Kick-off: fuel level sender for a saddle-tank car

Our customer's car has a saddle tank. Its second side has no pump, so the gauge needs its own fuel level sender there. The sender closes the opening in the tank's top and also holds the transfer hose's inlet on the floor.

**Volume and cost.** 40,000 a year. Price wins this contract, so treat it as a cheap product.

**Tank (fixed)**
- Opening 120 mm. Around it runs a seal groove 5.5 mm deep, for a ring of 122 mm bore. The car's lock ring clamps a rim 145 mm across and 3.5 mm thick.
- The floor lies 305 mm below the sealing face and moves 15 mm either way as the tank swells and sags.
- The only flat landing on the floor is 110 mm across, centred 65 mm to one side of the opening's axis; the floor around it is no higher.
- The inlet is 18 mm round and stands upright on a 2 mm thick collar, with a catch ledge 32 mm above the floor. Whatever holds it must press on the floor with 5 to 40 N.
- At most 40 mm of height above the sealing face, plug included.

**Gauge (fixed)**
- Two wires, fed from 5 V through 330 ohms. The plug takes two 1.5 x 0.8 mm blades, 16 mm apart.
- 40 ohms at empty and 250 ohms at full, each within 5%. Between them, resistance rises in proportion to the sensor's own travel, within 2% of full scale. The gauge corrects for the tank's shape.

**Targets**
- Measure from 20 mm of fuel or less up to 170 mm or more, true to the floor wherever it has moved. Higher levels may read full.
- At most 400 g.
- Ten years in petrol and ethanol blends, down to 0.72 g/cm3, from -40 to +80 C.
- One fitter installs it from above, through the opening.

**Shop.** We are an ordinary car-parts supplier: presswork, machining, rubber and plastics moulding, die casting, circuit boards, spring and wire forming, and welding. Platers and hardware stockists are close by.

## Design

**A floor that moves, and a landing off to one side**

The floor sets the layout. It lies 290 to 320 mm below the sealing face. A sensor hung rigidly from the flange would misread by up to 15 mm, a tenth of the 150 mm I must measure. The inlet has to be held down anyway, so I let one sprung foot do both jobs: it holds the inlet and carries the sensor.

The landing is the harder part. Seen along the strut, the foot, inlet holder and sensor fill about 57 x 86 mm, or 103 mm corner to corner. That passes a 120 mm opening, but a straight strut could then stand only about 8 mm off the opening's axis, and the landing is centred at 65 mm. So the strut hangs from a hinge. The link swings 20 degrees inward for fitting, then outward until the middle of the foot stands 67 mm off the axis.

The strut is a 17 mm rod sliding in a 60 mm sleeve on the link. From the flange's outer face to the sole it is 330 mm long when extended, and it has 40 mm of stroke. Less the 3.5 mm rim, it suits floors from 286.5 to 326.5 mm deep. A key stops the rod turning. The end of its keyway stops the stroke with 36 mm left for the spring, whose nine coils of 1.4 mm wire go solid near 13 mm. A barbed tongue on the sleeve holds the preload before fitting.

The spring is 23.5 mm outside with seven working coils. Its rate is 70,000 x 1.4^4 / (8 x 22.1^3 x 7) = 0.44 N/mm. It is 95 mm free and 76 mm with the strut extended, so it gives 11 N at the deepest floor and 25 N at the shallowest. If the floor bears only on a corner of the foot, 47 mm off the rod's axis, friction in the sleeve is 2 x 0.2 x 47 / 60 = 31% of the floor's push. That push is then 11 / 1.31 = 8 N on the deep floor, as the foot follows it down, and 25 / 0.69 = 36 N on the shallow one, as it rises.

Hanging free, the strut's weight would swing it inward, so the foot would land askew. A small spring in the hinge tower turns the link back onto its stop. It is shortened 6.5 mm at 3.5 N/mm, so it gives 23 N at 5.3 mm from the pin, or 122 N mm. I estimate weight and friction at about 75 N mm. Once the foot is down, a push at its middle acts about 26 mm to the outer side of the pin and helps to hold the link there.

**From float to ohms**

A ring float riding on the strut would be simplest. But the sleeve ends 158 mm below the sealing face, which leaves about 130 mm above the shallow floor, and I need 150 mm plus the float's own height. A float on a swinging arm reaches further.

The pivot stands 80 mm above the sole and the arm's radius is 124 mm. A sweep of 65 degrees would lift the float 2 x 124 x sin 32.5 = 133 mm at best, which is too little. I take 100 degrees, which carries the float's centre from 13 to 194 mm above the floor.

The float is nitrile foam, 41 x 19 x 71 mm, about 50 cm3. Fully under light petrol it lifts 36 g. Against that stand about 9 g of foam and a wire arm that counts as 6 g at the float, a ratio of 2.4. It turns on its pin, so it lies flat and clears the floor by 3 mm at empty.

A magnet and a Hall chip would avoid sliding contacts, but they need a supply, and the car offers two wires and reads ohms. So a wiper bridges a collector arc and a comb of bars that taps a chain of resistors in 50 steps, fanned out at equal angles. Fired tracks on alumina would suit fuel best, but firing ceramic is not among our trades. I use a 1 mm FR4 card with hard gold bars and chip resistors under fuel-proof varnish. It is 47 x 24.5 mm and reaches 10 mm behind the contacts' path, to make room for the resistors of 50 steps.

The card also carries a 63 mA fuse. A harness shorted to a 14 V battery would drive 350 mA through 40 ohms, but just 56 mA through 250, where the fuse would hold and the card would warm with 0.8 W. So a 5.1 V Zener diode sits behind the fuse, across resistors and wiper, and draws enough to blow it at any level. The gauge puts at most 5 x 250 / 580 = 2.2 V on the diode, too little to open it. Fuse and diode need a test in fuel vapour.

Two phosphor bronze fingers, 0.12 mm thick, press a silver-palladium-faced rivet each onto the card with about 0.18 N. At full, the weight of float and arm turns the wiper back with about 7 N mm, against roughly 3 N mm of friction.

**Closing the tank**

The flange's skirt is 118 mm across at its end and enters the opening. A bought fluoroelastomer ring of 7 mm cord is squeezed to 5.5 mm, or 21%, under the rim. Ordinary grades stiffen near -20 C, so it is a grade for -40 C, which costs more. An upright connector would leave about 15 mm above its mouth for the back of the plug and the bend of its cable, so the shroud lies sideways. The highest point is then 32 mm above the sealing face. The terminals run through 22 mm of plastic, which shrinks onto them. Acetal doesn't bond to brass, and vapour that leaks to the plug could catch fire. So each terminal's waist gets a coat of fuel-proof sealant before the flange is moulded over it, and every flange is leak-tested.

**Making it at 40,000 a year**

Acetal stands fuel and slides well, and this volume pays for tools. Flange, link, carrier, sensor housing and wiper holder are all injection moulded, with walls near 2 mm and 0.6 degrees of draft on most faces. A solid 17 mm rod would sink as it cooled, so the rod is ribbed and cored. The flange parts at the rim's edge, which keeps the parting line off the seal face.

Terminals, wiper and float washer are stamped. The arm is bent from 2.5 mm stainless spring wire and both springs are coiled from stainless wire. The float is foamed in a heated mould. Label, O-ring, hinge rivet, contacts and leads are bought.

The sensor is built first: leaded card into the housing, then the holder with its wiper, then the arm with its float, pushed through both bearings into its clip. The sensor snaps onto the carrier, the spring goes over the rod, and the rod latches into the sleeve. The return spring drops into the tower and the rivet pins the link. Then the leads are soldered to the terminals and every unit is swept and measured. The O-ring goes on last.

**Against the brief**

- Opening, groove and lock ring: met, with a skirt of 118 mm at its end and 118.6 mm at its root, and a 145 mm rim.
- Floor movement: met, with 3.5 mm of stroke left at the shallow end and 6.5 mm at the deep end.
- Landing: met. The foot's middle lies 2 mm from its centre and the inlet holder's far corner 47 mm, inside the radius of 55 mm.
- Hold-down: not shown at the upper end. It is 8 to 36 N with the floor bearing on the foot's far corner, if friction is 0.2 as assumed. A push on the edge of the inlet's collar, which lies farther out, is to be tested. At the holder's corner, 58 mm off the rod's axis, the same sum gives 24.7 / 0.61 = 40 N, which leaves no margin below the 40 N allowed, so the spring must become softer.
- Inlet: met in nominal sizes only. It stands in an 18 mm bore, with a catch under its ledge 32 mm above the sole, and the holder's lower edge keeps its collar down. Bore and catch are drawn without play, so their limits must be worked out from the inlet's own.
- Height: the unit takes 32 of the 40 mm. The seated plug is to be checked.
- Blades: met, 1.5 x 0.8 mm and 16 mm apart.
- 40 and 250 ohms: not shown yet, but measured on every unit. At empty 5% is 2 ohms, and a 63 mA fuse can add several. The resistors must allow for that, and the fuse's spread has to be worked out.
- Proportion: to be measured. Evenly pitched straight bars would make steps of unequal angle, and I estimate 2.6% at the edges of the coarsest. Fanned out at equal angles, 28 steps would still stray by half a step, 1 / 56 = 1.8%, and 0.1 mm of play in the pivot's bearings, 21 mm from the bars, adds 0.3 of the 100 degrees. The comb's 50 fanned steps stray by 1 / 100 = 1%, and with the play that makes 1 + 0.3 = 1.3% of the 2% allowed. Whether resistors and fit stay within the other 0.7% is what the measuring must show.
- Range: met, 13 to 194 mm at the float's centre. The fuel's surface lies about 1.5 mm lower.
- Mass: about 345 g by estimate, inside 400 g.
- Ten years in fuel and the temperature range: to be tested. The laminate card is the main doubt.
- Fitting by one person: to be tested. The link must be worked through at a tilt before the skirt enters.
- Price: not costed.

Two more weak spots stay open. The contacts run close to the edge of the gold, with an estimated 0.18 mm to spare and almost nothing when the acetal is hot and swollen, so the gold must reach farther past their path. If every size in the wiper's stack lies at its limit, a contact presses with only about 0.07 N. Those limits must be tightened, or the fingers bent further, before release.

Needed before release, for safety: battery shorts in fuel vapour, with the float at empty, halfway and full. The model that follows shows the card bare, without its bars, resistors, fuse and diode.

design.py (build123d, millimetres) builds the pieces and their assembly, and ends with product, the parts list, where each made piece names the folder of its shop programs. Its other words: bodies: what moves as one, the first standing still; joins: how the copies of a body hold; joints: a tree, each at 0 in the pose drawn; holds_by: the pair that keeps a setting, or hand, or load; lifted: off the floor for this move; flexible: thin and springy; stops: copies that meet at the end of a range; springs: their two ends; cables: drawn only; order: each copy with the way it comes from, and how far; show: about six seconds of the product at work; stands: false if it is held, hung or bolted down; mounted: what a wall, door or bench holds; set: formed after fitting; part_of: the larger machine; in_place: wound, tied or threaded where it sits; limbs: a latch, tab or flap that bends as part of its piece; yearly: how many are made in a year; spec: the ratings, loads, sizes and flows of such a product; turn: leaves its place by turning. Part 1 of 2:

FILE: design.py
"""Fuel level sender: tank flange, hinged spring-loaded strut, float and resistor card."""
from math import asin, cos, degrees, hypot, radians, sin, tan

from build123d import *


DRAFT, WALL, PLAY = 0.6, 2, 0.25
LOW = (Align.CENTER, Align.CENTER, Align.MIN)

# Flange: x runs from its outer face into the tank
FLANGE_D, RIM_T, PLATE_T = 145, 3.5, 2.5
SKIRT_D, SKIRT_X = 118, 23  # enters the 120 mm tank opening
TAB_R, TAB_ANGLES, TAB_LIP_ANGLES = 83, (-17, 26), (-16, 7)
RIB_R, RIB_H, RIB_ANGLES = 56, 7, [(165, 195), (-46, -22)]
BOSS_D, BOSS_H, BOSS_Z = 35, 14, -21
SHROUD_W, SHROUD_H, SHROUD_X = 39, 19, -17.5
ELBOW_Z, SHROUD_Z, MOUTH_Z = 12, 25, 46
TOWER_W, TOWER_H, TOWER_X = 24, 14, 64
HINGE_X, HINGE_Y, HINGE_Z = 49, 21, 35
RIVET_D, RIVET_WALL, RIVET_HEAD, RIVET_ROLL, RIVET_GRIP, RIVET_HOLE = 4, 0.5, 6, 5.6, 14.4, 4.2  # DIN 7340 tubular rivet
TIE_RIB_X, TIE_RIB_T = 20, 1.4
SPARE_W, SPARE_H, SPARE_X, SPARE_AT, SPARE_ROLL = 13, 32, 75, (-43.5, 1.5), -12
SPARE_HOLE, SPARE_HOLE_D = (57, -39.3, 20), 4
TIE_EYE, TIE_EYE_SIZE = (32, -50, -9.7), (16, 12, 6)
LABEL_W, LABEL_L, LABEL_T, LABEL_AT = 22, 44, 0.1, (-36, 2)
RING_BORE, RING_CORD = 122, 7  # squeezed 21% in the tank's groove, 5.5 deep
LEAD_D = 1.4
FORK_X, FORK_Z = 12, 7
PLUG_KEY, PLUG_KEY_Y = 1.6, 4

# Terminals: 1.5 x 0.8 automotive blades
BLADE_W, BLADE_T, BLADE_L, BLADE_PITCH = 1.5, 0.8, 16, 16
TAIL_W, TAIL_L, TAIL_HOLE_X, TAIL_HOLE_D = 4, 30, 27.5, 1.5
TAIL_Z, TERMINAL_R = (ELBOW_Z + SHROUD_Z) / 2, 0.4
TAIL_EDGE = [(7, TAIL_W / 2), (8, 1), (13, 1), (14, TAIL_W / 2), (TAIL_L, TAIL_W / 2)]  # the waist anchors it in the plastic
TERMINAL_OUTLINE = [(-TAIL_W / 2, -TAIL_W / 2), *[(x, -y) for x, y in TAIL_EDGE], *TAIL_EDGE[::-1], (BLADE_W / 2, TAIL_W / 2),
                    (BLADE_W / 2, BLADE_L), (-BLADE_W / 2, BLADE_L), (-BLADE_W / 2, TAIL_W / 2), (-TAIL_W / 2, TAIL_W / 2)]

# Link: about the hinge pin
LINK_T, EYE_R, CRANK = 9.3, 5.5, 38.5
SWING = 20
RETURN_D, RETURN_WIRE, RETURN_COILS, RETURN_FREE = 7.5, 1, 9, 30  # the spring that holds the link on its working stop
HEEL_Y, PEG_D, PEG_L = -5.3, 5, 3  # its line beside the pin, and the pegs in its ends
RETURN_L = HINGE_X - EYE_R - TIE_RIB_X
SLEEVE_D, SLEEVE_X0, SLEEVE_X1 = 21, 53, 110
LATCH_X, LATCH_L, LATCH_Y = 75, 20, (2.6, 7)
ROLL = -36  # of the carrier about its rod

# Carrier: about the spring seat, on the rod's axis
ROD_D, ROD_L, SEAT_D = 17, 130, 24
ROD_CELL, ROD_CELLS = 14.3, 9
FLAT_Z, KEY_W, KEY_R, STROKE = 7, 2.8, 6.2, 40
DECK_X, DECK_Z, DECK_T, DECK_FRONT = -20, 15.5, 2.5, -36
BACK = 10
ARCH_X, FOOT_X, SOLE_X, FOOT_Z, FOOT_FRONT = 12, 50, 95, -10, -44
CLIP_X, CLIP_Y, CLIP_Z, CLIP_END, INLET_D = 63, -32, -28, -38, 18
SPRING_D, SPRING_WIRE, SPRING_L, SPRING_COILS = 23.5, 1.4, 76, 7
SPRING_FREE, SPIGOT_D, SPIGOT_L = 95, 20.2, 3
SLEEVE_TIP = SLEEVE_X1 + SPIGOT_L

# Sensor: about the float's pivot, z from the carrier's deck
PIVOT_X, PIVOT_Y = 15, -35
CASE_X0, CASE_X1, CASE_FRONT, CASE_BACK, CASE_H = -46, 40, 5.5, 34, 19.5
RECESS, LEAD_CLIP_X, LEAD_CLIP_Z = 3, -43.5, 14
BAY_Y = CASE_FRONT + RECESS + 1.2
EAR_R, EAR_NECK, EAR_T, EAR_Z, END_PLAY = 2.6, 1.8, 3, 20.5, 0.3
LEG_X, LEG_Y, LEG_T, LEG_L, LEG_BARB = 29.5, 19, 2, 14, 1.2
DOWEL_AT, DOWEL_D = (-18, 10), 3.5  # off centre, so that the sensor fits one way only
CARD_W, CARD_Y, CARD_Z, CARD_T = 47, 7.2, 5.5, 1
CARD_L = CASE_BACK - WALL - CARD_Y - 0.3
LEAD_X, PAD_HOLE = 19.2, 0.9
CARD_PADS = [(LEAD_X + side * 1.3, CASE_BACK - 9.5) for side in (-1, 1)]
EMPTY_OHMS, FULL_OHMS, STEPS = 40, 250, 50  # the comb's bars fan out at equal angles about the pivot
CATCH_X, CATCH_W, RAMP_Y = 10, 7, CASE_FRONT - 1
HUB_R, HUB_Z, HUB_TOP, PADDLE_Z, PADDLE_H = 5, 5.4, 29.5, 9.5, 7
PADDLE_X0 = -8
PADDLE_X1, PADDLE_Y, STOP_WALL = 7, 22.2, 1.8
GRIP_Y0, GRIP_Y1, GRIP_DEPTH = 7, 14, 4.8
STUDS, STUD_D, STUD_HEAD = [(-6.4, 14), (-6.4, 20.3)], 1.4, (2.6, 0.7)
TURNED = 22.5  # of the holder, toward the foot
SWEEP, TO_EMPTY = 100, 10  # lifts the float from 13 to 194 above the tank's floor
EMPTY, FULL = TURNED + TO_EMPTY, TURNED + TO_EMPTY - SWEEP
FIT_TURN = 5  # toward empty while the holder slides in, so that the outer contact passes beside the card's resistors

# Wiper: two fingers with a contact rivet each (head 2 x 0.5, shank 1 set in a hole of 1.1), for collector and bars
WIPER_T, WIPER_R, WIPER_X1, TOUCH_X = 0.12, 0.6, -4.5, 4
CONTACT_X = TOUCH_X + 0.2  # the fingers shorten as they bow on the card
WIPER_ROOT, STUD_HOLE = WIPER_X1 - 0.3, STUD_D + 0.1
FINGER_FREE = 9  # degrees that the fingers are bent further than they sit: 0.18 N on each contact
FINGER_W, FINGERS, TIP_L = 2.4, (13.3, 21), 2.4
CONTACT_D, CONTACT_H, CONTACT_DOME, CONTACT_SHANK, CONTACT_UPSET = 2, 0.5, 4, 1.1, (1.5, 0.35)

# Float and arm
WIRE_D, WIRE_CHAMFER, BEND_R, ARM_Z, TIP_Z = 2.5, 0.3, 5, 30.5, 113
ARM_ROOT, ARM_KNEE, ARM_END = 22, (45, 42), (48, 114)
FLOAT_W, FLOAT_L, FLOAT_R, FLOAT_TURN = 41, 71, 7, -38
FLOAT_T, FLOAT_BORE = 19, 3
EAR_BORE = WIRE_D + 0.2
FLOAT_Z = ARM_Z + BEND_R - 2  # the wire's bend stops the float
WASHER_D, WASHER_T, WASHER_BORE, WASHER_SLOT = 8, 0.3, 2.3, (5.6, 0.6)
ARM_PATH = [(0, 0, 1), (0, 0, ARM_Z), (ARM_ROOT * sin(radians(TURNED)), ARM_ROOT * cos(radians(TURNED)), ARM_Z),
            (*ARM_KNEE, ARM_Z), (*ARM_END, ARM_Z), (*ARM_END, TIP_Z)]


def span(u0, u1, v0, v1):
    """The corners of a rectangle."""
    return [(u0, v0), (u1, v0), (u1, v1), (u0, v1)]


def sector(outer, width, angles, corner):
    """A piece of a ring with rounded corners."""
    with BuildSketch() as s:
        Circle(outer)
        Circle(outer - width, mode=Mode.SUBTRACT)
        Polygon((0, 0), *[Vector(2 * outer, 0).rotate(Axis.Z, a) for a in angles], align=None, mode=Mode.INTERSECT)
        fillet(s.vertices(), corner)
    return s.sketch


def across(y):
    """The x-z plane at y, facing -y."""
    return Plane.XZ.offset(-y)


def lead_grip(leads):
    """A slot along v that squeezes its leads, behind a barbed neck with a lead-in."""
    w, neck = LEAD_D / 2 - 0.1, leads * LEAD_D
    side = [(w, 0), (w, neck - 0.3), (w - 0.1, neck), (w + 0.4, neck + 2)]
    return side + [(-u, v) for u, v in side[::-1]]


def make_terminal():
    with BuildPart() as p:
        with BuildSketch() as s:
            Polygon(*TERMINAL_OUTLINE, align=None)
            fillet(s.vertices(), TERMINAL_R)
            with Locations((TAIL_HOLE_X, 0)):
                Circle(TAIL_HOLE_D / 2, mode=Mode.SUBTRACT)
        extrude(amount=BLADE_T)
    return p.part


TERMINALS = [Pos(SHROUD_X, (side * BLADE_PITCH + BLADE_T) / 2, TAIL_Z) * Rot(90, 0, 0) for side in (1, -1)]


def make_flange():
    spare = Plane.YZ.rotated((SPARE_ROLL, 0, 0))
    elbow_x, elbow_h = SHROUD_X - SHROUD_H / 2 - 0.3, SHROUD_Z - ELBOW_Z
    with BuildPart() as p:
        # Disc and skirt; the O-ring seals on the rim's underside
        with BuildSketch() as s:
            r, k = FLANGE_D / 2, SKIRT_D / 2
            Polygon((0, 0), (PLATE_T, 0), (PLATE_T, k - 2.3), (SKIRT_X, k - WALL), (SKIRT_X, k), (RIM_T, k + 0.3), (RIM_T, r),
                    (0, r - 0.1), align=None)
            fillet(s.vertices().group_by(Axis.X)[0].sort_by(Axis.Y)[-1], 2)
            chamfer(s.vertices().filter_by_position(Axis.Y, 1, k + 1), 0.4)
        revolve(axis=Axis.X)
        # Tab that lines the flange up on the tank
        with BuildSketch(Plane.YZ.offset(RIM_T)):
            add(sector(TAB_R, 15, TAB_ANGLES, 1.5))
        extrude(amount=-RIM_T, taper=1)
        with BuildSketch(Plane.YZ):
            add(sector(TAB_R - 3, 4, TAB_LIP_ANGLES, 1))
        extrude(amount=-1)
        # Curved ribs and closed boss
        with BuildSketch(Plane.YZ):
            add([sector(RIB_R, 3, angles, 1.2) for angles in RIB_ANGLES])
        extrude(amount=-RIB_H, taper=1)
        with BuildSketch(Plane.YZ), Locations((0, BOSS_Z)):
            Circle(BOSS_D / 2)
        extrude(amount=-BOSS_H, taper=1.5)
        fillet(p.faces().sort_by(Axis.X)[0].edges(), 2)
        fillet(p.edges().filter_by_position(Axis.X, -0.1, 0.1).sort_by_distance((0, 0, BOSS_Z))[0], 1)
        with BuildSketch(Plane.YZ.offset(PLATE_T)), Locations((0, BOSS_Z)):
            Circle(BOSS_D / 2 - PLATE_T)
        extrude(amount=-BOSS_H, taper=1.5, mode=Mode.SUBTRACT)
        # Connector: elbow, shroud with two guide rails and two lugs, latch ramp
        with BuildSketch(Plane.YZ) as s:
            with Locations((0, TAIL_Z)):
                Rectangle(SHROUD_W + 1.5, elbow_h)
            fillet(s.vertices().group_by(Axis.Y)[0], 6)
        extrude(amount=elbow_x, taper=1)
        fillet(p.faces().sort_by(Axis.X)[0].edges().sort_by(Axis.Z)[:-1], 3)
        with BuildSketch(Plane.XY.offset(SHROUD_Z - 1)), Locations((SHROUD_X, 0)):
            RectangleRounded(SHROUD_H, SHROUD_W, 4.5)
            with Locations((SHROUD_H / 2 - 2, 0)), GridLocations(0, SHROUD_W - 2.2, 1, 2):
                Rectangle(6.6, 2.2)
            with Locations((SHROUD_H / 2 - 2.5, 0)):
                Rectangle(5, SHROUD_W)
        extrude(amount=MOUTH_Z - SHROUD_Z + 1, taper=DRAFT)
        with BuildSketch(Plane.YZ.offset(SHROUD_X - SHROUD_H / 2 + 1)), Locations((0, MOUTH_Z - 6)), GridLocations(SHROUD_W - 11.5, 0, 2, 1):
            RectangleRounded(3, 10, 0.6)
        extrude(amount=-2.3, taper=1)
        with BuildSketch(Plane.XZ), Locations((SHROUD_X - SHROUD_H / 2, MOUTH_Z - 12)):
            Polygon((0.5, 0), (0.5, 6), (-1, 1), (-1, 0.1), align=None)
        extrude(amount=2, both=True)
        with BuildSketch(Plane.XY.offset(MOUTH_Z)), Locations((SHROUD_X, 0)):
            RectangleRounded(SHROUD_H - 3.2, SHROUD_W - 3.2, 2.9)
        extrude(amount=SHROUD_Z - MOUTH_Z, taper=DRAFT, mode=Mode.SUBTRACT)
        with BuildSketch(Plane.XY.offset(SHROUD_Z)), Locations((SHROUD_X - SHROUD_H / 2 + 2.5, PLUG_KEY_Y)):
            Rectangle(3, PLUG_KEY)  # off centre, so that the plug fits one way only
        extrude(amount=MOUTH_Z - SHROUD_Z - 3, taper=DRAFT)
        with BuildSketch(Plane.YZ.offset(elbow_x)):
            with Locations((0, SHROUD_Z + 7)), GridLocations(19, 0, 2, 1):
                Circle(1.1)
            with Locations((0, TAIL_Z - 1)), GridLocations(BLADE_PITCH, 0, 2, 1):
                SlotOverall(5, 2)
        extrude(amount=1.1, mode=Mode.SUBTRACT)
        with BuildSketch(Plane.YZ.offset(PLATE_T)), Locations((0, TAIL_Z)):  # cored between the terminals
            RectangleRounded(SHROUD_W - 3, elbow_h - 4.6, 3.5)
            with GridLocations(BLADE_PITCH, 0, 2, 1):
                Rectangle(3.4, elbow_h, mode=Mode.SUBTRACT)
        extrude(amount=elbow_x, taper=DRAFT, mode=Mode.SUBTRACT)
        # Hinge tower and spare tower
        for plane, centre, w, h, x in ((Plane.YZ, (HINGE_Y, HINGE_Z), TOWER_W, TOWER_H, TOWER_X),
                                       (spare, SPARE_AT, SPARE_W, SPARE_H, SPARE_X)):
            with BuildSketch(plane.offset(x)), Locations(centre):
                RectangleRounded(w, h, 1.2)
            extrude(amount=PLATE_T - x, taper=-DRAFT)
            with BuildSketch(plane.offset(x)), Locations(centre):
                Rectangle(w - 2 * WALL, h - 2 * WALL)
            extrude(amount=PLATE_T - x, taper=DRAFT, mode=Mode.SUBTRACT)
        with Locations((HINGE_X, HINGE_Y, HINGE_Z)):
            Cylinder(RIVET_HOLE / 2, TOWER_H + 2, mode=Mode.SUBTRACT)
        with Locations(SPARE_HOLE):
            Cylinder(SPARE_HOLE_D / 2, 10, align=LOW, mode=Mode.SUBTRACT)
        # Ribs that tie both towers to the skirt
        with BuildSketch(Plane.YZ.offset(TIE_RIB_X)):
            with Locations((HINGE_Y, HINGE_Z)):
                Rectangle(2 * SKIRT_D, TIE_RIB_T)
                Rectangle(TIE_RIB_T, 2 * SKIRT_D)
            with Locations(Rot(0, 0, SPARE_ROLL) * Pos(-SKIRT_D / 2, SPARE_AT[1])), GridLocations(0, SPARE_H / 2, 1, 2):
                Rectangle(42, TIE_RIB_T)
            Circle(SKIRT_D / 2 - 1, mode=Mode.INTERSECT)
        extrude(amount=PLATE_T - TIE_RIB_X, taper=-DRAFT)
        # Seat and peg for the return spring, on crossed ribs in the hinge tower
        with BuildSketch(Plane.YZ.offset(TIE_RIB_X)), Locations((HINGE_Y + HEEL_Y, HINGE_Z)):
            Rectangle(TIE_RIB_T, TOWER_H - WALL)
        extrude(amount=PLATE_T - TIE_RIB_X, taper=-DRAFT)
        with BuildSketch(Plane.YZ.offset(TIE_RIB_X)), Locations((HINGE_Y + HEEL_Y, HINGE_Z)):
            Rectangle(TIE_RIB_T, PEG_D)
            Rectangle(PEG_D, TIE_RIB_T)
        extrude(amount=PEG_L, taper=3)
        # Eye for a hose tie, beside the spare tower
        with BuildSketch(spare.offset(PLATE_T)):
            Polygon(*span(-48, -45.2, -27, -14), align=None)
        extrude(amount=43.5, taper=DRAFT)
        with BuildSketch(spare.offset(PLATE_T)):
            Polygon(*span(-51, -43.5, -28.5, -25.7), align=None)
        extrude(amount=44.5, taper=DRAFT)
        with Locations(TIE_EYE):
            Box(*TIE_EYE_SIZE, mode=Mode.SUBTRACT)
        # Forks that grip the leads beside their solder joints
        with BuildSketch(Plane.YZ.offset(PLATE_T)), Locations((0, FORK_Z)), GridLocations(BLADE_PITCH, 0, 2, 1):
            Rectangle(5, 2.4)
        extrude(amount=FORK_X + 2.5 - PLATE_T, taper=DRAFT)
        with BuildSketch(Plane.XY.offset(FORK_Z)), Locations((FORK_X - LEAD_D / 2, 0)), GridLocations(0, BLADE_PITCH, 1, 2):
            Polygon(*lead_grip(1), rotation=-90, align=None)
        extrude(amount=1.5, both=True, mode=Mode.SUBTRACT)
        add([place * make_terminal() for place in TERMINALS], mode=Mode.SUBTRACT)
    return p.part


def make_label():
    with BuildPart() as p:
        with BuildSketch():
            RectangleRounded(LABEL_W, LABEL_L, 2)
        extrude(amount=LABEL_T)
    return p.part


def make_o_ring():
    with BuildPart() as p:
        Torus((RING_BORE + RING_CORD) / 2, RING_CORD / 2)
    return p.part


def make_hinge_pin():
    """The rivet as set: its end is rolled to a stop, so that the tower doesn't pinch the link."""
    with BuildPart() as p:
        Cylinder(RIVET_D / 2, RIVET_GRIP)
        for side, d in ((1, RIVET_HEAD), (-1, RIVET_ROLL)):
            with Locations((0, 0, side * (RIVET_GRIP + RIVET_WALL) / 2)):
                Cylinder(d / 2, RIVET_WALL)
        Hole(RIVET_D / 2 - RIVET_WALL)
        rims = p.edges().filter_by(GeomType.CIRCLE).group_by(Axis.Z)
        fillet(rims[0] + rims[-1], 0.4)
    return p.part


def sleeve_bore(end):
    """The sleeve's bore from its waist at the latch to one end."""
    r = (ROD_D + PLAY) / 2
    with BuildPart() as p:
        with BuildSketch(), Locations((0, CRANK)):
            Polygon((LATCH_X, 0), (end, 0), (end, r + abs(end - LATCH_X) * tan(radians(DRAFT))), (LATCH_X, r), align=None)
        revolve(axis=Axis((0, CRANK, 0), (1, 0, 0)))
    return p.part


def make_link():
    mouth = Vector(TOWER_X - HINGE_X, TOWER_W / 2 - WALL)  # the tower's mouth stops the swing both ways
    swung = Vector(mouth.X, -mouth.Y).rotate(Axis.Z, SWING)
    sleeve = Pos(0, CRANK) * Rot(ROLL, 0, 0)
    bore, r, heel = (ROD_D + PLAY) / 2, SLEEVE_D / 2, HEEL_Y - RETURN_D / 2
    with BuildPart() as p:
        # Cranked arm, pocketed from both sides
        with BuildSketch() as arm:
            Polygon((-EYE_R, heel), (WALL - EYE_R, heel), (-2.5, -EYE_R), (2, -EYE_R), swung, (53, 0), (83, 17), (89.5, CRANK - 11),
                    (SLEEVE_X1 - 7, CRANK - 11), (SLEEVE_X1 - 7, CRANK - 7), (56, CRANK - 7), (55, CRANK - 11), (36, 15.5),
                    mouth + (0, WALL), mouth, mouth - Vector(5, 0).rotate(Axis.Z, DRAFT), (2, EYE_R), (-EYE_R, EYE_R), align=None)
            fillet(arm.vertices().sort_by_distance((-EYE_R, EYE_R))[0], EYE_R - 0.5)
            fillet(arm.vertices().sort_by_distance((53, 0))[0], 30)
        extrude(amount=LINK_T / 2, both=True, taper=DRAFT)
        with BuildSketch(Plane.XY.offset(LINK_T / 2)) as s:
            Polygon((6, -3), (37, 0.2), (17, 8.3), (11, 7.8), (6, 5), align=None)
            Polygon((41, 1), (41, 16.3), (37, 13.6), (18, 10.2), align=None)
            Polygon((43, 0.9), (52, 2.6), (73, 13.7), (73, 26), (56.5, 26), (43, 17.7), align=None)
            Polygon((75, 14.8), (81.5, 18.5), (86.5, 26), (75, 26), align=None)
            fillet(s.vertices(), 0.8)
        pockets = extrude(amount=(WALL - LINK_T) / 2, taper=1, mode=Mode.SUBTRACT)
        mirror(pockets, Plane.XY, mode=Mode.SUBTRACT)
        with BuildSketch(Plane.YZ.offset(0.2 - EYE_R)), Locations((HEEL_Y, 0)):  # peg for the return spring
            Circle(PEG_D / 2)
        extrude(amount=-PEG_L, taper=20)
        # Guide sleeve with a collar at each end
        with BuildSketch(), Locations((0, CRANK)):
            Polygon((SLEEVE_X0, 0), (SLEEVE_TIP, 0), (SLEEVE_TIP, SPIGOT_D / 2), (SLEEVE_X1, SPIGOT_D / 2),
                    (SLEEVE_X1, SEAT_D / 2), (SLEEVE_X1 - 8, SEAT_D / 2), (SLEEVE_X1 - 9, r), (LATCH_X - 6, r),
                    (LATCH_X - 6, r + 0.5), (SLEEVE_X0 + 0.5, r + 0.5), (SLEEVE_X0, r), align=None)
        revolve(axis=Axis((0, CRANK, 0), (1, 0, 0)))
        add([sleeve_bore(SLEEVE_X0), sleeve_bore(SLEEVE_TIP)], mode=Mode.SUBTRACT)
        with BuildSketch(Plane(sleeve)):  # key
            Polygon(*span(SLEEVE_X0 + 3, SLEEVE_X1, -bore - 1, -KEY_R), align=None)
        extrude(amount=KEY_W / 2, both=True)
        # Latch: a tongue with a barb inside and a lifting pad outside
        with BuildSketch(Plane(sleeve * Plane.XZ.location)), Locations((LATCH_X, 0)):
            Polygon((0, FLAT_Z + PLAY), (1.5, FLAT_Z + PLAY), (6, bore + 0.3), (7, r - 0.5), (4, r + 1.2), (0, r + 1.2), align=None)
        extrude(amount=2, both=True)
        with BuildSketch(Plane.XY.offset(2)), Locations((LATCH_X, CRANK)):
            Polygon(*span(-5, LATCH_L, LATCH_Y[0] - 1.2, LATCH_Y[1] + 1.7), align=None)
            Polygon(*span(0, LATCH_L, *LATCH_Y), align=None, mode=Mode.SUBTRACT)
        extrude(amount=r, taper=-DRAFT, mode=Mode.SUBTRACT)
        Cylinder(RIVET_HOLE / 2, LINK_T, mode=Mode.SUBTRACT)
    return p.part

def deck_openings():
    """A coring over the arch, the slots for the sensor's legs and the hole for its dowel."""
    with BuildPart() as p:
        with BuildSketch(Plane.XY.offset(DECK_Z)):
            Polygon(*span(25, 30, DECK_FRONT + 4, BACK - WALL), align=None)
        extrude(amount=-WALL)
        with BuildSketch(Plane.XY.offset(DECK_Z)), Locations((PIVOT_X, PIVOT_Y)):
            with Locations((0, LEG_Y)), GridLocations(2 * LEG_X - LEG_BARB, 0, 2, 1):
                Rectangle(LEG_T + LEG_BARB + PLAY, LEG_L + PLAY)
            with Locations(DOWEL_AT):
                Circle(DOWEL_D / 2 + 0.1)
        extrude(amount=-DECK_T)
    return p.part


def catch_slots():
    """The two slots that free the catch of the inlet holder."""
    with BuildPart() as p:
        with BuildSketch(across(CLIP_Y - 5)), Locations((CLIP_X, CLIP_Z + 1)), GridLocations(0, 6.5, 1, 2):
            SlotOverall(34, 1.8)
        extrude(amount=8, taper=-1)
    return p.part

def make_carrier():
    r, under = ROD_D / 2, DECK_Z - DECK_T
    catch = LATCH_X - SLEEVE_X1 - SPRING_L
    middle = (WALL - ROD_CELLS * ROD_CELL) / 2
    with BuildPart() as p:
        # Ribbed rod with the spring's seat
        with BuildSketch():
            Polygon((-ROD_L, 0), (FOOT_X + 1, 0), (FOOT_X + 1, r), (WALL, r), (WALL, SEAT_D / 2), (0, SEAT_D / 2), (0, SPIGOT_D / 2),
                    (-SPIGOT_L, SPIGOT_D / 2), (-SPIGOT_L, r), (2 - ROD_L, r), (-ROD_L, r - 1), align=None)
        revolve(axis=Axis.X)
        with BuildSketch(Plane.XY.offset(FLAT_Z)):  # flat for the latch
            Polygon(*span(catch, catch + STROKE + 8, -r, r), align=None)
        extrude(amount=2, mode=Mode.SUBTRACT)
        with BuildSketch(across(PLAY - KEY_R)):  # keyway; its end stops the stroke
            w = (KEY_W + PLAY) / 2
            Polygon(*span(-ROD_L, STROKE - SPRING_L, -w, w), align=None)
            Polygon(*span(STROKE - SPRING_L + 5, 0, -w, w), align=None)
        extrude(amount=5, mode=Mode.SUBTRACT)
        with BuildSketch(across(-6)):
            with Locations((middle, 0)), GridLocations(ROD_CELL, 8.4, ROD_CELLS, 2):
                Rectangle(ROD_CELL - WALL, 2.2)
            with Locations((ARCH_X + 6, 0)), GridLocations(10, 8.4, 3, 2):
                Rectangle(10 - WALL, 2.2)
        extrude(amount=5, mode=Mode.SUBTRACT)
        # The rod is cored from behind
        with BuildSketch(across(-3.8)):
            with Locations((middle, 0)), GridLocations(ROD_CELL, 0, ROD_CELLS, 1):
                RectangleRounded(ROD_CELL - WALL, 10.2, 1.5)
            with Locations((FOOT_X / 2, 0)), GridLocations(16, 0, 3, 1):
                RectangleRounded(14, 10.2, 1.5)
        extrude(amount=-SEAT_D / 2 - 3.8, taper=-DRAFT, mode=Mode.SUBTRACT)
        # Deck on its arch, and the box foot
        with BuildSketch(Plane.XZ) as bracket:
            with BuildLine():
                arch = TangentArc((ARCH_X, under), (FOOT_X + WALL, FOOT_Z + 0.5), tangent=(1, 0))
                Polyline((FOOT_X + WALL, FOOT_Z + 0.5), (FOOT_X + WALL, DECK_Z + 1), (DECK_X, DECK_Z + 1), (DECK_X, under), (ARCH_X, under))
            make_face()
        extrude(amount=-DECK_FRONT, taper=DRAFT)
        extrude(bracket.sketch, -BACK, taper=DRAFT)
        with BuildSketch(across(DECK_FRONT + 4)):  # step along the arch's edge
            trace(arch, 1.8)
        extrude(amount=4, mode=Mode.SUBTRACT)
        with BuildSketch(Plane.XZ) as foot:
            Polygon((FOOT_X, FOOT_Z - 0.5), (SOLE_X, FOOT_Z), (SOLE_X, DECK_Z + 0.6), (FOOT_X, DECK_Z + 0.6), align=None)
            fillet(foot.vertices(), 2.5)
        extrude(amount=-FOOT_FRONT, taper=DRAFT)
        fillet(p.faces().sort_by(Axis.Y)[0].edges(), 0.8)
        extrude(foot.sketch, -BACK, taper=DRAFT)
        split(bisect_by=Plane.XY.offset(DECK_Z), keep=Keep.BOTTOM)
        with BuildSketch(across(DECK_FRONT + WALL)):  # guard in front of the sensor
            Polygon((PIVOT_X + 5, DECK_Z), (FOOT_X, DECK_Z), (FOOT_X - 6, DECK_Z + 5), (PIVOT_X + 6, DECK_Z + 2), align=None)
        extrude(amount=WALL)
        with BuildSketch(Plane.XZ):  # web between rod and deck
            Polygon(*span(0, 36, r - 1, under + 0.3), align=None)
        extrude(amount=WALL / 2, both=True)
        # Arch and foot are cored from behind
        with BuildSketch(across(BACK)) as s:
            Polygon((32, under + 0.4), (32, 10.8), (41, 5.3), (FOOT_X, -3.7), (FOOT_X, under + 0.4), align=None)
            fillet(s.vertices(), 1)
        extrude(amount=BACK - DECK_FRONT - WALL, taper=DRAFT, mode=Mode.SUBTRACT)
        cell = (SOLE_X - FOOT_X - WALL) / 2
        with BuildSketch(across(BACK)), Locations(((FOOT_X + SOLE_X) / 2, (DECK_Z + FOOT_Z) / 2)), GridLocations(cell, 0, 2, 1):
            RectangleRounded(cell - WALL, DECK_Z - FOOT_Z - 2 * WALL, 1.5)
        extrude(amount=BACK - FOOT_FRONT - WALL, taper=DRAFT, mode=Mode.SUBTRACT)
        with BuildSketch(Plane.XZ), Locations((PIVOT_X, under + 0.5)), GridLocations(2 * LEG_X + LEG_T + LEG_BARB + PLAY, 0, 2, 1):
            Rectangle(LEG_BARB + PLAY, 1)  # level lands for the sensor's barbs
        extrude(amount=-DECK_FRONT - 1)
        add(deck_openings(), mode=Mode.SUBTRACT)
        # Holder for the transfer hose's inlet, with its gusset and catch
        k = INLET_D / 2
        with BuildSketch(Plane.YZ.offset(CLIP_X)), Locations((CLIP_Y, 0)):
            Polygon((-k - 2.4, CLIP_END), (k + 2.4, CLIP_END), (k + 2.4, FOOT_Z + 1.5), (-k - 2.4, FOOT_Z + 1.5), align=None)
        extrude(amount=SOLE_X - CLIP_X - 2, taper=DRAFT)
        with BuildSketch(Plane.YZ.offset(CLIP_X)), Locations((CLIP_Y + k + WALL, FOOT_Z + 1)):
            Polygon((0, 0), (0, -16), (16, 0), align=None)
        extrude(amount=WALL)
        with BuildSketch(Plane.YZ.offset(CLIP_X)), Locations((CLIP_Y, CLIP_Z)):
            Polygon(*span(-k, k, 8.5, FOOT_Z - CLIP_Z - 0.5), align=None)
            Circle(k + 2.4, mode=Mode.SUBTRACT)
            Circle(k)
            Polygon((-k, CLIP_END - CLIP_Z - 1), (k, CLIP_END - CLIP_Z - 1), (k - 0.8, 0), (0.8 - k, 0), align=None)
        extrude(amount=SOLE_X - CLIP_X, taper=-DRAFT, mode=Mode.SUBTRACT)
        with BuildSketch(Plane.XY.offset(CLIP_Z + 1)), Locations((CLIP_X, CLIP_Y - k)):  # barb
            Polygon((0, -1), (5, -1), (1, 1), (0, 1), align=None)
        extrude(amount=3, both=True)
        add(catch_slots(), mode=Mode.SUBTRACT)
        with BuildSketch(across(CLIP_Y - k - 1.5)), Locations((SOLE_X - 3.5, CLIP_END + 9)):  # bead at the holder's sole
            SlotOverall(16, 2.5, rotation=90)
        extrude(amount=2)
    return p.part


def make_spring(d=SPRING_D, wire=SPRING_WIRE, length=SPRING_L):
    """The room that the coil takes up as fitted."""
    with BuildPart() as p:
        Cylinder(d / 2, length, align=LOW)
        Cylinder(d / 2 - wire, length, align=LOW, mode=Mode.SUBTRACT)
    return p.part


def make_return_spring():
    return make_spring(RETURN_D, RETURN_WIRE, RETURN_L)


def catch_windows():
    """The openings from the housing's back to the barbs of the card's catches."""
    with BuildPart() as p:
        with BuildSketch(across(CARD_Y)), Locations((-CATCH_X, CARD_Z), (CATCH_X, CARD_Z)):
            Polygon(*span(-CATCH_W / 2 - 0.3, CATCH_W / 2 + 0.3, -0.3, 3), align=None)
        extrude(amount=CARD_Y - CASE_BACK, taper=-DRAFT)
    return p.part


def make_sensor_housing():
    room, depth = CARD_W / 2 + 0.2, CASE_BACK - CASE_FRONT
    floor = across(CASE_BACK - WALL)
    with BuildPart() as p:
        with BuildSketch(across(CASE_BACK)) as s:
            Polygon(*span(CASE_X0, CASE_X1, -2, CASE_H), align=None)
            fillet(s.vertices(), 1)
        extrude(amount=depth, taper=DRAFT)
        # Room for card and wiper
        with BuildSketch(floor):
            Polygon(*span(-room, room, WALL, CASE_H - WALL - 0.4), align=None)
        extrude(amount=depth - WALL, taper=-DRAFT, mode=Mode.SUBTRACT)
        # Ribbed recesses in the face
        with BuildSketch(across(CASE_FRONT + RECESS)):
            x = room + WALL
            Polygon((-x, 17.5), (-35, 17.5), (-41, 12), (-39, 6), (-30, 2.5), (-x, 2.5), (-x, 6.9), (-31, 8.5), (-31, 11.5), (-x, 14.1), align=None)
            Polygon((-x, 9), (-x, 11.8), (-28.5, 10.3), align=None)
            Polygon(*span(x, 35, 3.5, 11), align=None)
            Polygon(*span(x, 35, 13, 17.5), align=None)
        extrude(amount=RECESS, mode=Mode.SUBTRACT)
        with BuildSketch(across(CASE_BACK)):  # bays behind them
            Polygon(*span(CASE_X0 + WALL, -x, -1, CASE_H - WALL), align=None)
            Polygon(*span(x, CASE_X1 - WALL, -1, CASE_H - WALL), align=None)
        extrude(amount=CASE_BACK - BAY_Y, taper=DRAFT, mode=Mode.SUBTRACT)
        with BuildSketch(across(CASE_BACK)), Locations((-33, 10)):
            Circle(1.5)
        extrude(amount=depth, mode=Mode.SUBTRACT)
        split(bisect_by=Plane.XY)
        # Snap legs hang from the roof; their barbs slope too little to cam out, and wedge the housing down on the deck
        with BuildSketch(across(LEG_Y - LEG_L / 2)), GridLocations(2 * LEG_X, 0, 2, 1):
            Polygon(*span(-LEG_T / 2, LEG_T / 2, -DECK_T - 3, CASE_H - 1), align=None)
        extrude(amount=-LEG_L, taper=DRAFT)
        with BuildSketch(across(LEG_Y)):
            with Locations((LEG_X + LEG_T / 2, -DECK_T)):
                Polygon((-0.6, -2.8), (LEG_BARB, -0.7), (LEG_BARB, -0.1), (-0.6, 0.2), align=None)
            mirror(about=Plane.YZ)
        extrude(amount=LEG_L / 2, both=True)
        with BuildSketch(), Locations(DOWEL_AT):
            Circle(DOWEL_D / 2)
        extrude(amount=-DECK_T, taper=1)
        # Grooves for the card, its catches, whose ramps also lift the wiper onto it, and the way out for its leads
        with BuildSketch(floor):
            Polygon(*span(room - 1.7, room + 1, 1.2, CARD_Z), align=None)
            Polygon(*span(room - 1.7, room + 1, CARD_Z + CARD_T + PLAY, CARD_Z + CARD_T + WALL), align=None)
            Polygon(*span(CATCH_X - CATCH_W / 2 - 0.3, CATCH_X + CATCH_W / 2 + 0.3, CARD_Z - 1.8, CARD_Z), align=None)
            mirror(about=Plane.YZ)
        extrude(amount=depth - WALL, taper=DRAFT)
        with BuildSketch(Plane.YZ.offset(CATCH_X), Plane.YZ.offset(-CATCH_X)), Locations((0, CARD_Z)):
            Polygon((RAMP_Y, -1), (RAMP_Y, -1.5), (CARD_Y, -1.5), (CARD_Y, CARD_T), (CARD_Y - 0.3, CARD_T), align=None)
        extrude(amount=CATCH_W / 2, both=True)
        add(catch_windows(), mode=Mode.SUBTRACT)
        with BuildSketch(floor), Locations((LEAD_X, PADDLE_Z)):
            SlotOverall(5.5, 2.6)
        extrude(amount=-WALL, mode=Mode.SUBTRACT)
        # Stops that the paddle's outer wall meets at empty and full, allowing for draft
        empty = Vector(PADDLE_X1, PADDLE_Y).rotate(Axis.Z, -EMPTY).X - 0.22
        full = Vector(PADDLE_X1 - STOP_WALL, PADDLE_Y).rotate(Axis.Z, -FULL).X + 0.22
        with BuildSketch(floor):
            Polygon(*span(empty, room + 1, PADDLE_Z + 3, PADDLE_Z + 3 + WALL), align=None)
            Polygon(*span(-room - 1, full, PADDLE_Z + 3, PADDLE_Z + 3 + WALL), align=None)
        extrude(amount=21, taper=DRAFT)
        # Two bearing ears: the lower on a cored rib, the upper on a pedestal
        with BuildSketch(floor):
            Polygon(*span(-EAR_R - 0.4, EAR_R + 0.4, 1, CARD_Z), align=None)
        extrude(amount=depth - WALL, taper=DRAFT)
        with BuildSketch():
            Polygon(*span(-1.2, 1.2, CASE_FRONT + 3.5, CASE_BACK - WALL), align=None)
        extrude(amount=CARD_Z - WALL, taper=2, mode=Mode.SUBTRACT)
        with BuildSketch(Plane.XY.offset(CASE_H - 1)):
            Polygon(*span(-EAR_R, EAR_R, CASE_FRONT, CASE_FRONT + 3), align=None)
            Polygon(*span(CASE_X1 - 5, CASE_X1 - 1, CASE_FRONT, CASE_FRONT + 3), align=None)  # corner post
        extrude(amount=EAR_Z + EAR_T - CASE_H + 1)
        for z, neck in ((HUB_Z - END_PLAY - EAR_T, EAR_R), (EAR_Z, EAR_NECK)):
            with BuildSketch(Plane.XY.offset(z)):
                Polygon((-neck, 0), (neck, 0), (EAR_R, CASE_FRONT), (-EAR_R, CASE_FRONT), align=None)
                Circle(EAR_R)
                Circle(EAR_BORE / 2, mode=Mode.SUBTRACT)
            extrude(amount=EAR_T)
        # Clip for the leads
        with BuildSketch(across(CASE_FRONT)), Locations((LEAD_CLIP_X, LEAD_CLIP_Z)):
            Rectangle(3, 5.3)
        extrude(amount=4, taper=DRAFT)
        with BuildSketch(Plane.YZ.offset(LEAD_CLIP_X)), Locations((CASE_FRONT, LEAD_CLIP_Z)):
            Polygon(*lead_grip(2), rotation=90, align=None)
        extrude(amount=2, both=True, mode=Mode.SUBTRACT)
    return p.part


def make_resistor_card():
    with BuildPart() as p:
        with BuildSketch():
            Polygon(*span(-CARD_W / 2, CARD_W / 2, CARD_Y, CARD_Y + CARD_L), align=None)
            with Locations(*CARD_PADS):
                Circle(PAD_HOLE / 2, mode=Mode.SUBTRACT)
        extrude(amount=CARD_T)
    return p.part


def paddle_hollow():
    """The coring between the paddle's walls; the short one passes the full stop, the outer one meets both stops."""
    with BuildPart() as p:
        with BuildSketch(Plane.XY.offset(PADDLE_Z + WALL)):
            Polygon((2, 4), (PADDLE_X1 - STOP_WALL, PADDLE_Y), (PADDLE_X0, PADDLE_Y), (PADDLE_X0, 16), (PADDLE_X0 + STOP_WALL, 16),
                    (PADDLE_X0 + WALL, 8.5), (-3.6, 4), align=None)
        extrude(amount=PADDLE_H - WALL)
    return p.part


def wire_channel():
    """The holder's seat for the pivot, open at the front, and the slot for the wire's bend."""
    r = WIRE_D / 2 + 0.02
    with BuildPart() as p:
        Cylinder(r, ARM_Z + 5, align=LOW)
        with BuildSketch(Plane.XY.offset(EAR_Z)):
            Polygon((-0.45, 0), (-2, -HUB_R - 1), (2, -HUB_R - 1), (0.45, 0), align=None)
        extrude(amount=EAR_Z, both=True, taper=-DRAFT)
        with BuildSketch(Plane.XY.offset(ARM_Z - GRIP_DEPTH)):
            Polygon(*span(-r - 0.02, r + 0.02, 0, GRIP_Y0), align=None)
        extrude(amount=GRIP_DEPTH + 5, taper=-DRAFT)
    return p.part


def ear_window():
    """The holder's room for the upper bearing ear."""
    with BuildPart() as p:
        with BuildSketch(Plane.XY.offset(EAR_Z)):
            Circle(EAR_R + 0.3)
            Polygon(*span(-HUB_R, 0, -0.3, HUB_R), align=None)
            Polygon(*span(0, HUB_R, -1.4, HUB_R), align=None)
        extrude(amount=EAR_T + END_PLAY + 0.2)
    return p.part


def make_wiper_holder(staked=True):
    with BuildPart() as p:
        # Hub and paddle
        with BuildSketch(Plane.XY.offset(PADDLE_Z)) as hub:
            Circle(HUB_R)
        extrude(amount=HUB_TOP - PADDLE_Z, taper=2)
        extrude(hub.sketch, HUB_Z - PADDLE_Z, taper=DRAFT)
        with BuildSketch(Plane.XY.offset(PADDLE_Z)):
            Polygon((3.5, 0), (PADDLE_X1, PADDLE_Y), (PADDLE_X0, PADDLE_Y), (PADDLE_X0, 8), (-4, 0), align=None)
        extrude(amount=PADDLE_H, taper=DRAFT)
        add(paddle_hollow(), mode=Mode.SUBTRACT)
        # Clip that grips the float arm, with a lead-in
        with BuildSketch(across(GRIP_Y1)), Locations((0, ARM_Z)):
            Polygon(*span(-2.4, 2.4, -GRIP_DEPTH - 1.5, 2.1), align=None)
        extrude(amount=GRIP_Y1, taper=-DRAFT)
        with BuildSketch(across(GRIP_Y1)), Locations((0, ARM_Z)):
            Circle(WIRE_D / 2)
            Polygon((-1.1, -GRIP_DEPTH), (1.1, -GRIP_DEPTH), (0.8, 1.2), (1.6, 2.4), (-1.6, 2.4), (-0.8, 1.2), align=None)
        extrude(amount=GRIP_Y1 - GRIP_Y0, mode=Mode.SUBTRACT)
        add([ear_window(), wire_channel()], mode=Mode.SUBTRACT)
        # Studs, heat-staked over the wiper
        head_d, head_h = STUD_HEAD
        with BuildSketch(Plane.XY.offset(PADDLE_Z)), Locations(*STUDS):
            Circle(STUD_D / 2)
        extrude(amount=-WIPER_T - (0 if staked else head_h * (head_d / STUD_D) ** 2))
        if staked:
            with BuildSketch(Plane.XY.offset(PADDLE_Z - WIPER_T)), Locations(*STUDS):
                Circle(head_d / 2)
            extrude(amount=-head_h)
    return p.part


# The wiper's fingers slope from the paddle to their level tips, tangent to both bends
TIP_DROP = PADDLE_Z - WIPER_T - CARD_Z - CARD_T - CONTACT_H
_radii = 2 * WIPER_R + WIPER_T
_run, _drop = CONTACT_X - TIP_L / 2 - WIPER_X1, TIP_DROP - _radii
_between = hypot(_run, _drop)
FINGER_ANGLE = degrees(asin(_drop / _between) + asin(_radii / _between))
FINGER_L = (_between ** 2 - _radii ** 2) ** 0.5
WIPER_Y0, WIPER_Y1 = FINGERS[0] - FINGER_W / 2, FINGERS[1] + FINGER_W / 2
CONTACTS = [Pos(CONTACT_X, y, CARD_Z + CARD_T + CONTACT_H) for y in FINGERS]


def make_wiper():
    mid = WIPER_R + WIPER_T / 2
    with BuildPart() as p:
        with BuildSketch(*[across(y) for y in FINGERS]):
            with BuildLine() as path:
                root = Line((WIPER_ROOT, -WIPER_T / 2), (WIPER_X1, -WIPER_T / 2))
                knee = JernArc(root @ 1, root % 1, mid, -FINGER_ANGLE)
                finger = Line(knee @ 1, knee @ 1 + (knee % 1) * FINGER_L)
                ankle = JernArc(finger @ 1, finger % 1, mid, FINGER_ANGLE)
                Line(ankle @ 1, ankle @ 1 + (TIP_L, 0))
            trace(path.line, WIPER_T)
        extrude(amount=FINGER_W / 2, both=True)
        with BuildSketch(Plane.XY.offset(-WIPER_T)):
            Polygon(*span(PADDLE_X0, WIPER_ROOT, WIPER_Y0, WIPER_Y1), align=None)
            with Locations(*STUDS):
                Circle(STUD_HOLE / 2, mode=Mode.SUBTRACT)
        extrude(amount=WIPER_T)
        with Locations(*[(CONTACT_X, y) for y in FINGERS]):
            Hole(CONTACT_SHANK / 2)
    return p.part


def make_contact():
    """The contact rivet as set, its domed face down."""
    upset_d, upset_h = CONTACT_UPSET
    with BuildPart() as p:
        with BuildSketch():
            Circle(CONTACT_D / 2)
        extrude(amount=-CONTACT_H)
        with Locations((0, 0, CONTACT_DOME - CONTACT_H)):
            Sphere(CONTACT_DOME, mode=Mode.INTERSECT)
        Cylinder(CONTACT_SHANK / 2, WIPER_T, align=LOW)
        with Locations((0, 0, WIPER_T)):
            Cylinder(upset_d / 2, upset_h, align=LOW)
    return p.part


def make_float_arm():
    with BuildPart() as p:
        with BuildLine() as path:
            FilletPolyline(*ARM_PATH, radius=BEND_R)
        with BuildSketch(Plane(ARM_PATH[0])):
            Circle(WIRE_D / 2)
        sweep(path=path.wire())
        ends = p.faces().filter_by(GeomType.PLANE)
        chamfer(ends.edges(), WIRE_CHAMFER)
    return p.part


def make_float():
    with BuildPart() as p:
        with BuildSketch():
            RectangleRounded(FLOAT_W, FLOAT_T, FLOAT_R)
        extrude(amount=FLOAT_L / 2, both=True, taper=DRAFT)
        fillet(p.faces().filter_by(Axis.Z).edges(), 1)
        with BuildSketch():
            Circle(FLOAT_BORE / 2)
        extrude(amount=FLOAT_L / 2, both=True, taper=-DRAFT, mode=Mode.SUBTRACT)
    return p.part


def make_float_washer():
    with BuildPart() as p:
        with BuildSketch():
            Circle(WASHER_D / 2)
            Circle(WASHER_BORE / 2, mode=Mode.SUBTRACT)
            for turn in (0, 90):  # four teeth bite the wire
                SlotOverall(*WASHER_SLOT, rotation=turn, mode=Mode.SUBTRACT)
        extrude(amount=WASHER_T)
    return p.part


UNIT = Pos(0, 0, 70.9) * Rot(0, 15.1, 0) * Rot(-4.75, 0, 0)
HINGE = UNIT * Pos(HINGE_X, HINGE_Y, HINGE_Z)
SEAT = HINGE * Pos(SLEEVE_X1 + SPRING_L, CRANK) * Rot(ROLL, 0, 0)
PIVOT = SEAT * Pos(PIVOT_X, PIVOT_Y, DECK_Z)
HOLDER = PIVOT * Rot(0, 0, -TURNED)
FLOAT = PIVOT * Pos(*ARM_END, FLOAT_Z + FLOAT_L / 2)
RING = UNIT * Pos(50.3, -10.2, -1.3) * Rot(0, 0, 12.9) * Rot(0, 107.7, 0)

if __name__ == "__main__":
    terminal, contact = make_terminal(), make_contact()
    assembly = Compound(children=[
        UNIT * make_flange(),  # Flange-1
        *[UNIT * place * terminal for place in TERMINALS],  # Terminal
        UNIT * Plane.YZ.location * Pos(*LABEL_AT, -LABEL_T) * make_label(),  # Label-1
        RING * make_o_ring(),  # O-ring-1
        HINGE * make_hinge_pin(),  # Hinge pin-1
        HINGE * make_link(),  # Link-1
        HINGE * Pos(-EYE_R, HEEL_Y) * Rot(0, -90, 0) * make_return_spring(),  # Return spring-1
        SEAT * Rot(0, -90, 0) * make_spring(),  # Spring-1
        SEAT * make_carrier(),  # Carrier-1
        PIVOT * make_sensor_housing(),  # Sensor housing-1
        PIVOT * Pos(0, 0, CARD_Z) * make_resistor_card(),  # Resistor card-1
        HOLDER * make_wiper_holder(),  # Wiper holder-1
        HOLDER * Pos(0, 0, PADDLE_Z) * make_wiper(),  # Wiper-1
        *[HOLDER * place * contact for place in CONTACTS],  # Contact
        PIVOT * make_float_arm(),  # Float arm-1
        FLOAT * Rot(0, 0, FLOAT_TURN) * make_float(),  # Float-1
        FLOAT * Pos(0, 0, FLOAT_L / 2 + 0.3) * make_float_washer(),  # Float washer-1
    ])


def at(frame, *point):
    return list((frame * Pos(*point)).position)


def way(frame, *direction):
    return list(((frame * Pos(*direction)).position - frame.position).normalized())

def lead(k, finish, slack):
    """From terminal k over the link and through the sensor's clip to pad k of the card."""
    tail, d = SHROUD_X + TAIL_HOLE_X, LEAD_D * k
    y, (px, py) = (0.5 - k) * BLADE_PITCH, CARD_PADS[k]
    run = [("flange", UNIT, (tail, y, TAIL_Z), (0.3, 0, -1)), ("flange", UNIT, (FORK_X, y, FORK_Z), (0, 0, -1)),
           ("flange", UNIT, (FORK_X + 10, y, FORK_Z), (1, -0.2, 1.5)), *[("flange", UNIT, *s) for s in slack],
           ("flange", UNIT, (63 + d, 2 - d, 43), (1, 1, 0.25)), ("link", UNIT, (87 + d, 24, 46), (1, 0.8, 0.2)),
           ("link", UNIT, (142, 55.5 - d, 69), (1, 0.3, 0.4)),
           ("carrier", PIVOT, (-72, 2 + d, 18), (1, 0, -0.05)), ("carrier", PIVOT, (LEAD_CLIP_X, 3.4 + d, LEAD_CLIP_Z), (1, 0, -0.1)),
           ("carrier", PIVOT, (CASE_X0 + 2, 3 + d, 5), (-1, 0, -1)), ("carrier", PIVOT, (CASE_X0 - 5 - d, 13, -1), (0, 1, 0)),
           ("carrier", PIVOT, (CASE_X0, CASE_BACK + 4, 12 + d), (1, 0.7, 0.2)),
           ("carrier", PIVOT, (px - 10, CASE_BACK + 5 + d, PADDLE_Z), (1, 0, 0)),
           ("carrier", PIVOT, (px, CASE_BACK, PADDLE_Z), (0, -1, 0)), ("carrier", PIVOT, (px, py, CARD_Z + CARD_T), (0, 0, -1))]
    return {"d": LEAD_D, "finish": finish, "through": [[body, at(frame, *p), way(frame, *v)] for body, frame, p, v in run]}


AFLOAT = -90 - FLOAT_TURN  # the float turns on its pin to lie flat on the fuel
ACETAL = {"material": "acetal (POM)", "finish": "#e6dedc plastic"}
product = {
    "name": "Fuel level sender",
    "yearly": 40000,
    "part_of": "car fuel tank",
    "stands": False,
    "mounted": ["Flange-1"],  # by the tank's lock ring
    "pieces": {
        "Flange": {"folder": "flange", **ACETAL},
        "Terminal": {"folder": "terminal", "material": "brass C260", "finish": "tin"},  # waist coated with fuel-proof sealant before moulding
        "Label": {"bought": "self-adhesive polyester label 44 x 22, blank", "material": "PET", "finish": "white plastic"},
        "O-ring": {"bought": f"ORING {RING_BORE}x{RING_CORD}, low-temperature grade", "material": "rubber FKM", "finish": "black rubber"},  # for -40 C
        "Hinge pin": {"bought": "tubular rivet 4 x 0.5 x 17, DIN 7340, stainless, grips 14.3 to 14.6", "material": "stainless steel 304",
                      "finish": "stainless steel", "grams": 0.8, "set": True},
        "Link": {"folder": "link", **ACETAL},
        "Spring": {"folder": "spring", "material": "stainless spring steel 301", "finish": "dark steel"},
        "Return spring": {"folder": "return_spring", "material": "stainless spring steel 301", "finish": "stainless steel"},
        "Carrier": {"folder": "carrier", **ACETAL},
        "Sensor housing": {"folder": "sensor_housing", **ACETAL},
        "Resistor card": {"folder": "resistor_card", "material": "FR4", "finish": "white plastic"},  # with resistors, 63 mA fuse and 5.1 V Zener diode
        "Wiper holder": {"folder": "wiper_holder", "material": "acetal (POM)", "finish": "black plastic", "set": True},  # carbon-filled against static
        "Wiper": {"folder": "wiper", "material": "phosphor bronze", "finish": "bronze", "flexible": True},
        "Contact": {"bought": "contact rivet 2 x 0.5, shank 1 x 1, silver-palladium face on copper", "material": "copper", "finish": "silver",
                    "grams": 0.02, "set": True},
        "Float arm": {"folder": "float_arm", "material": "stainless spring steel 301", "finish": "stainless steel"},
        "Float": {"folder": "float", "material": "foam", "finish": "#241d1b plastic"},  # closed-cell nitrile foam
        "Float washer": {"folder": "float_washer", "material": "stainless spring steel 301", "finish": "stainless steel", "flexible": True},
    },
    "bodies": {
        "flange": ["Flange-1"],
        "link": ["Link-1"],
        "carrier": ["Carrier-1", "Sensor housing-1", "Resistor card-1"],
        "arm": ["Wiper holder-1", "Wiper-1", "Contact-1", "Contact-2", "Float arm-1", "Float washer-1"],
        "float": ["Float-1"],
    },
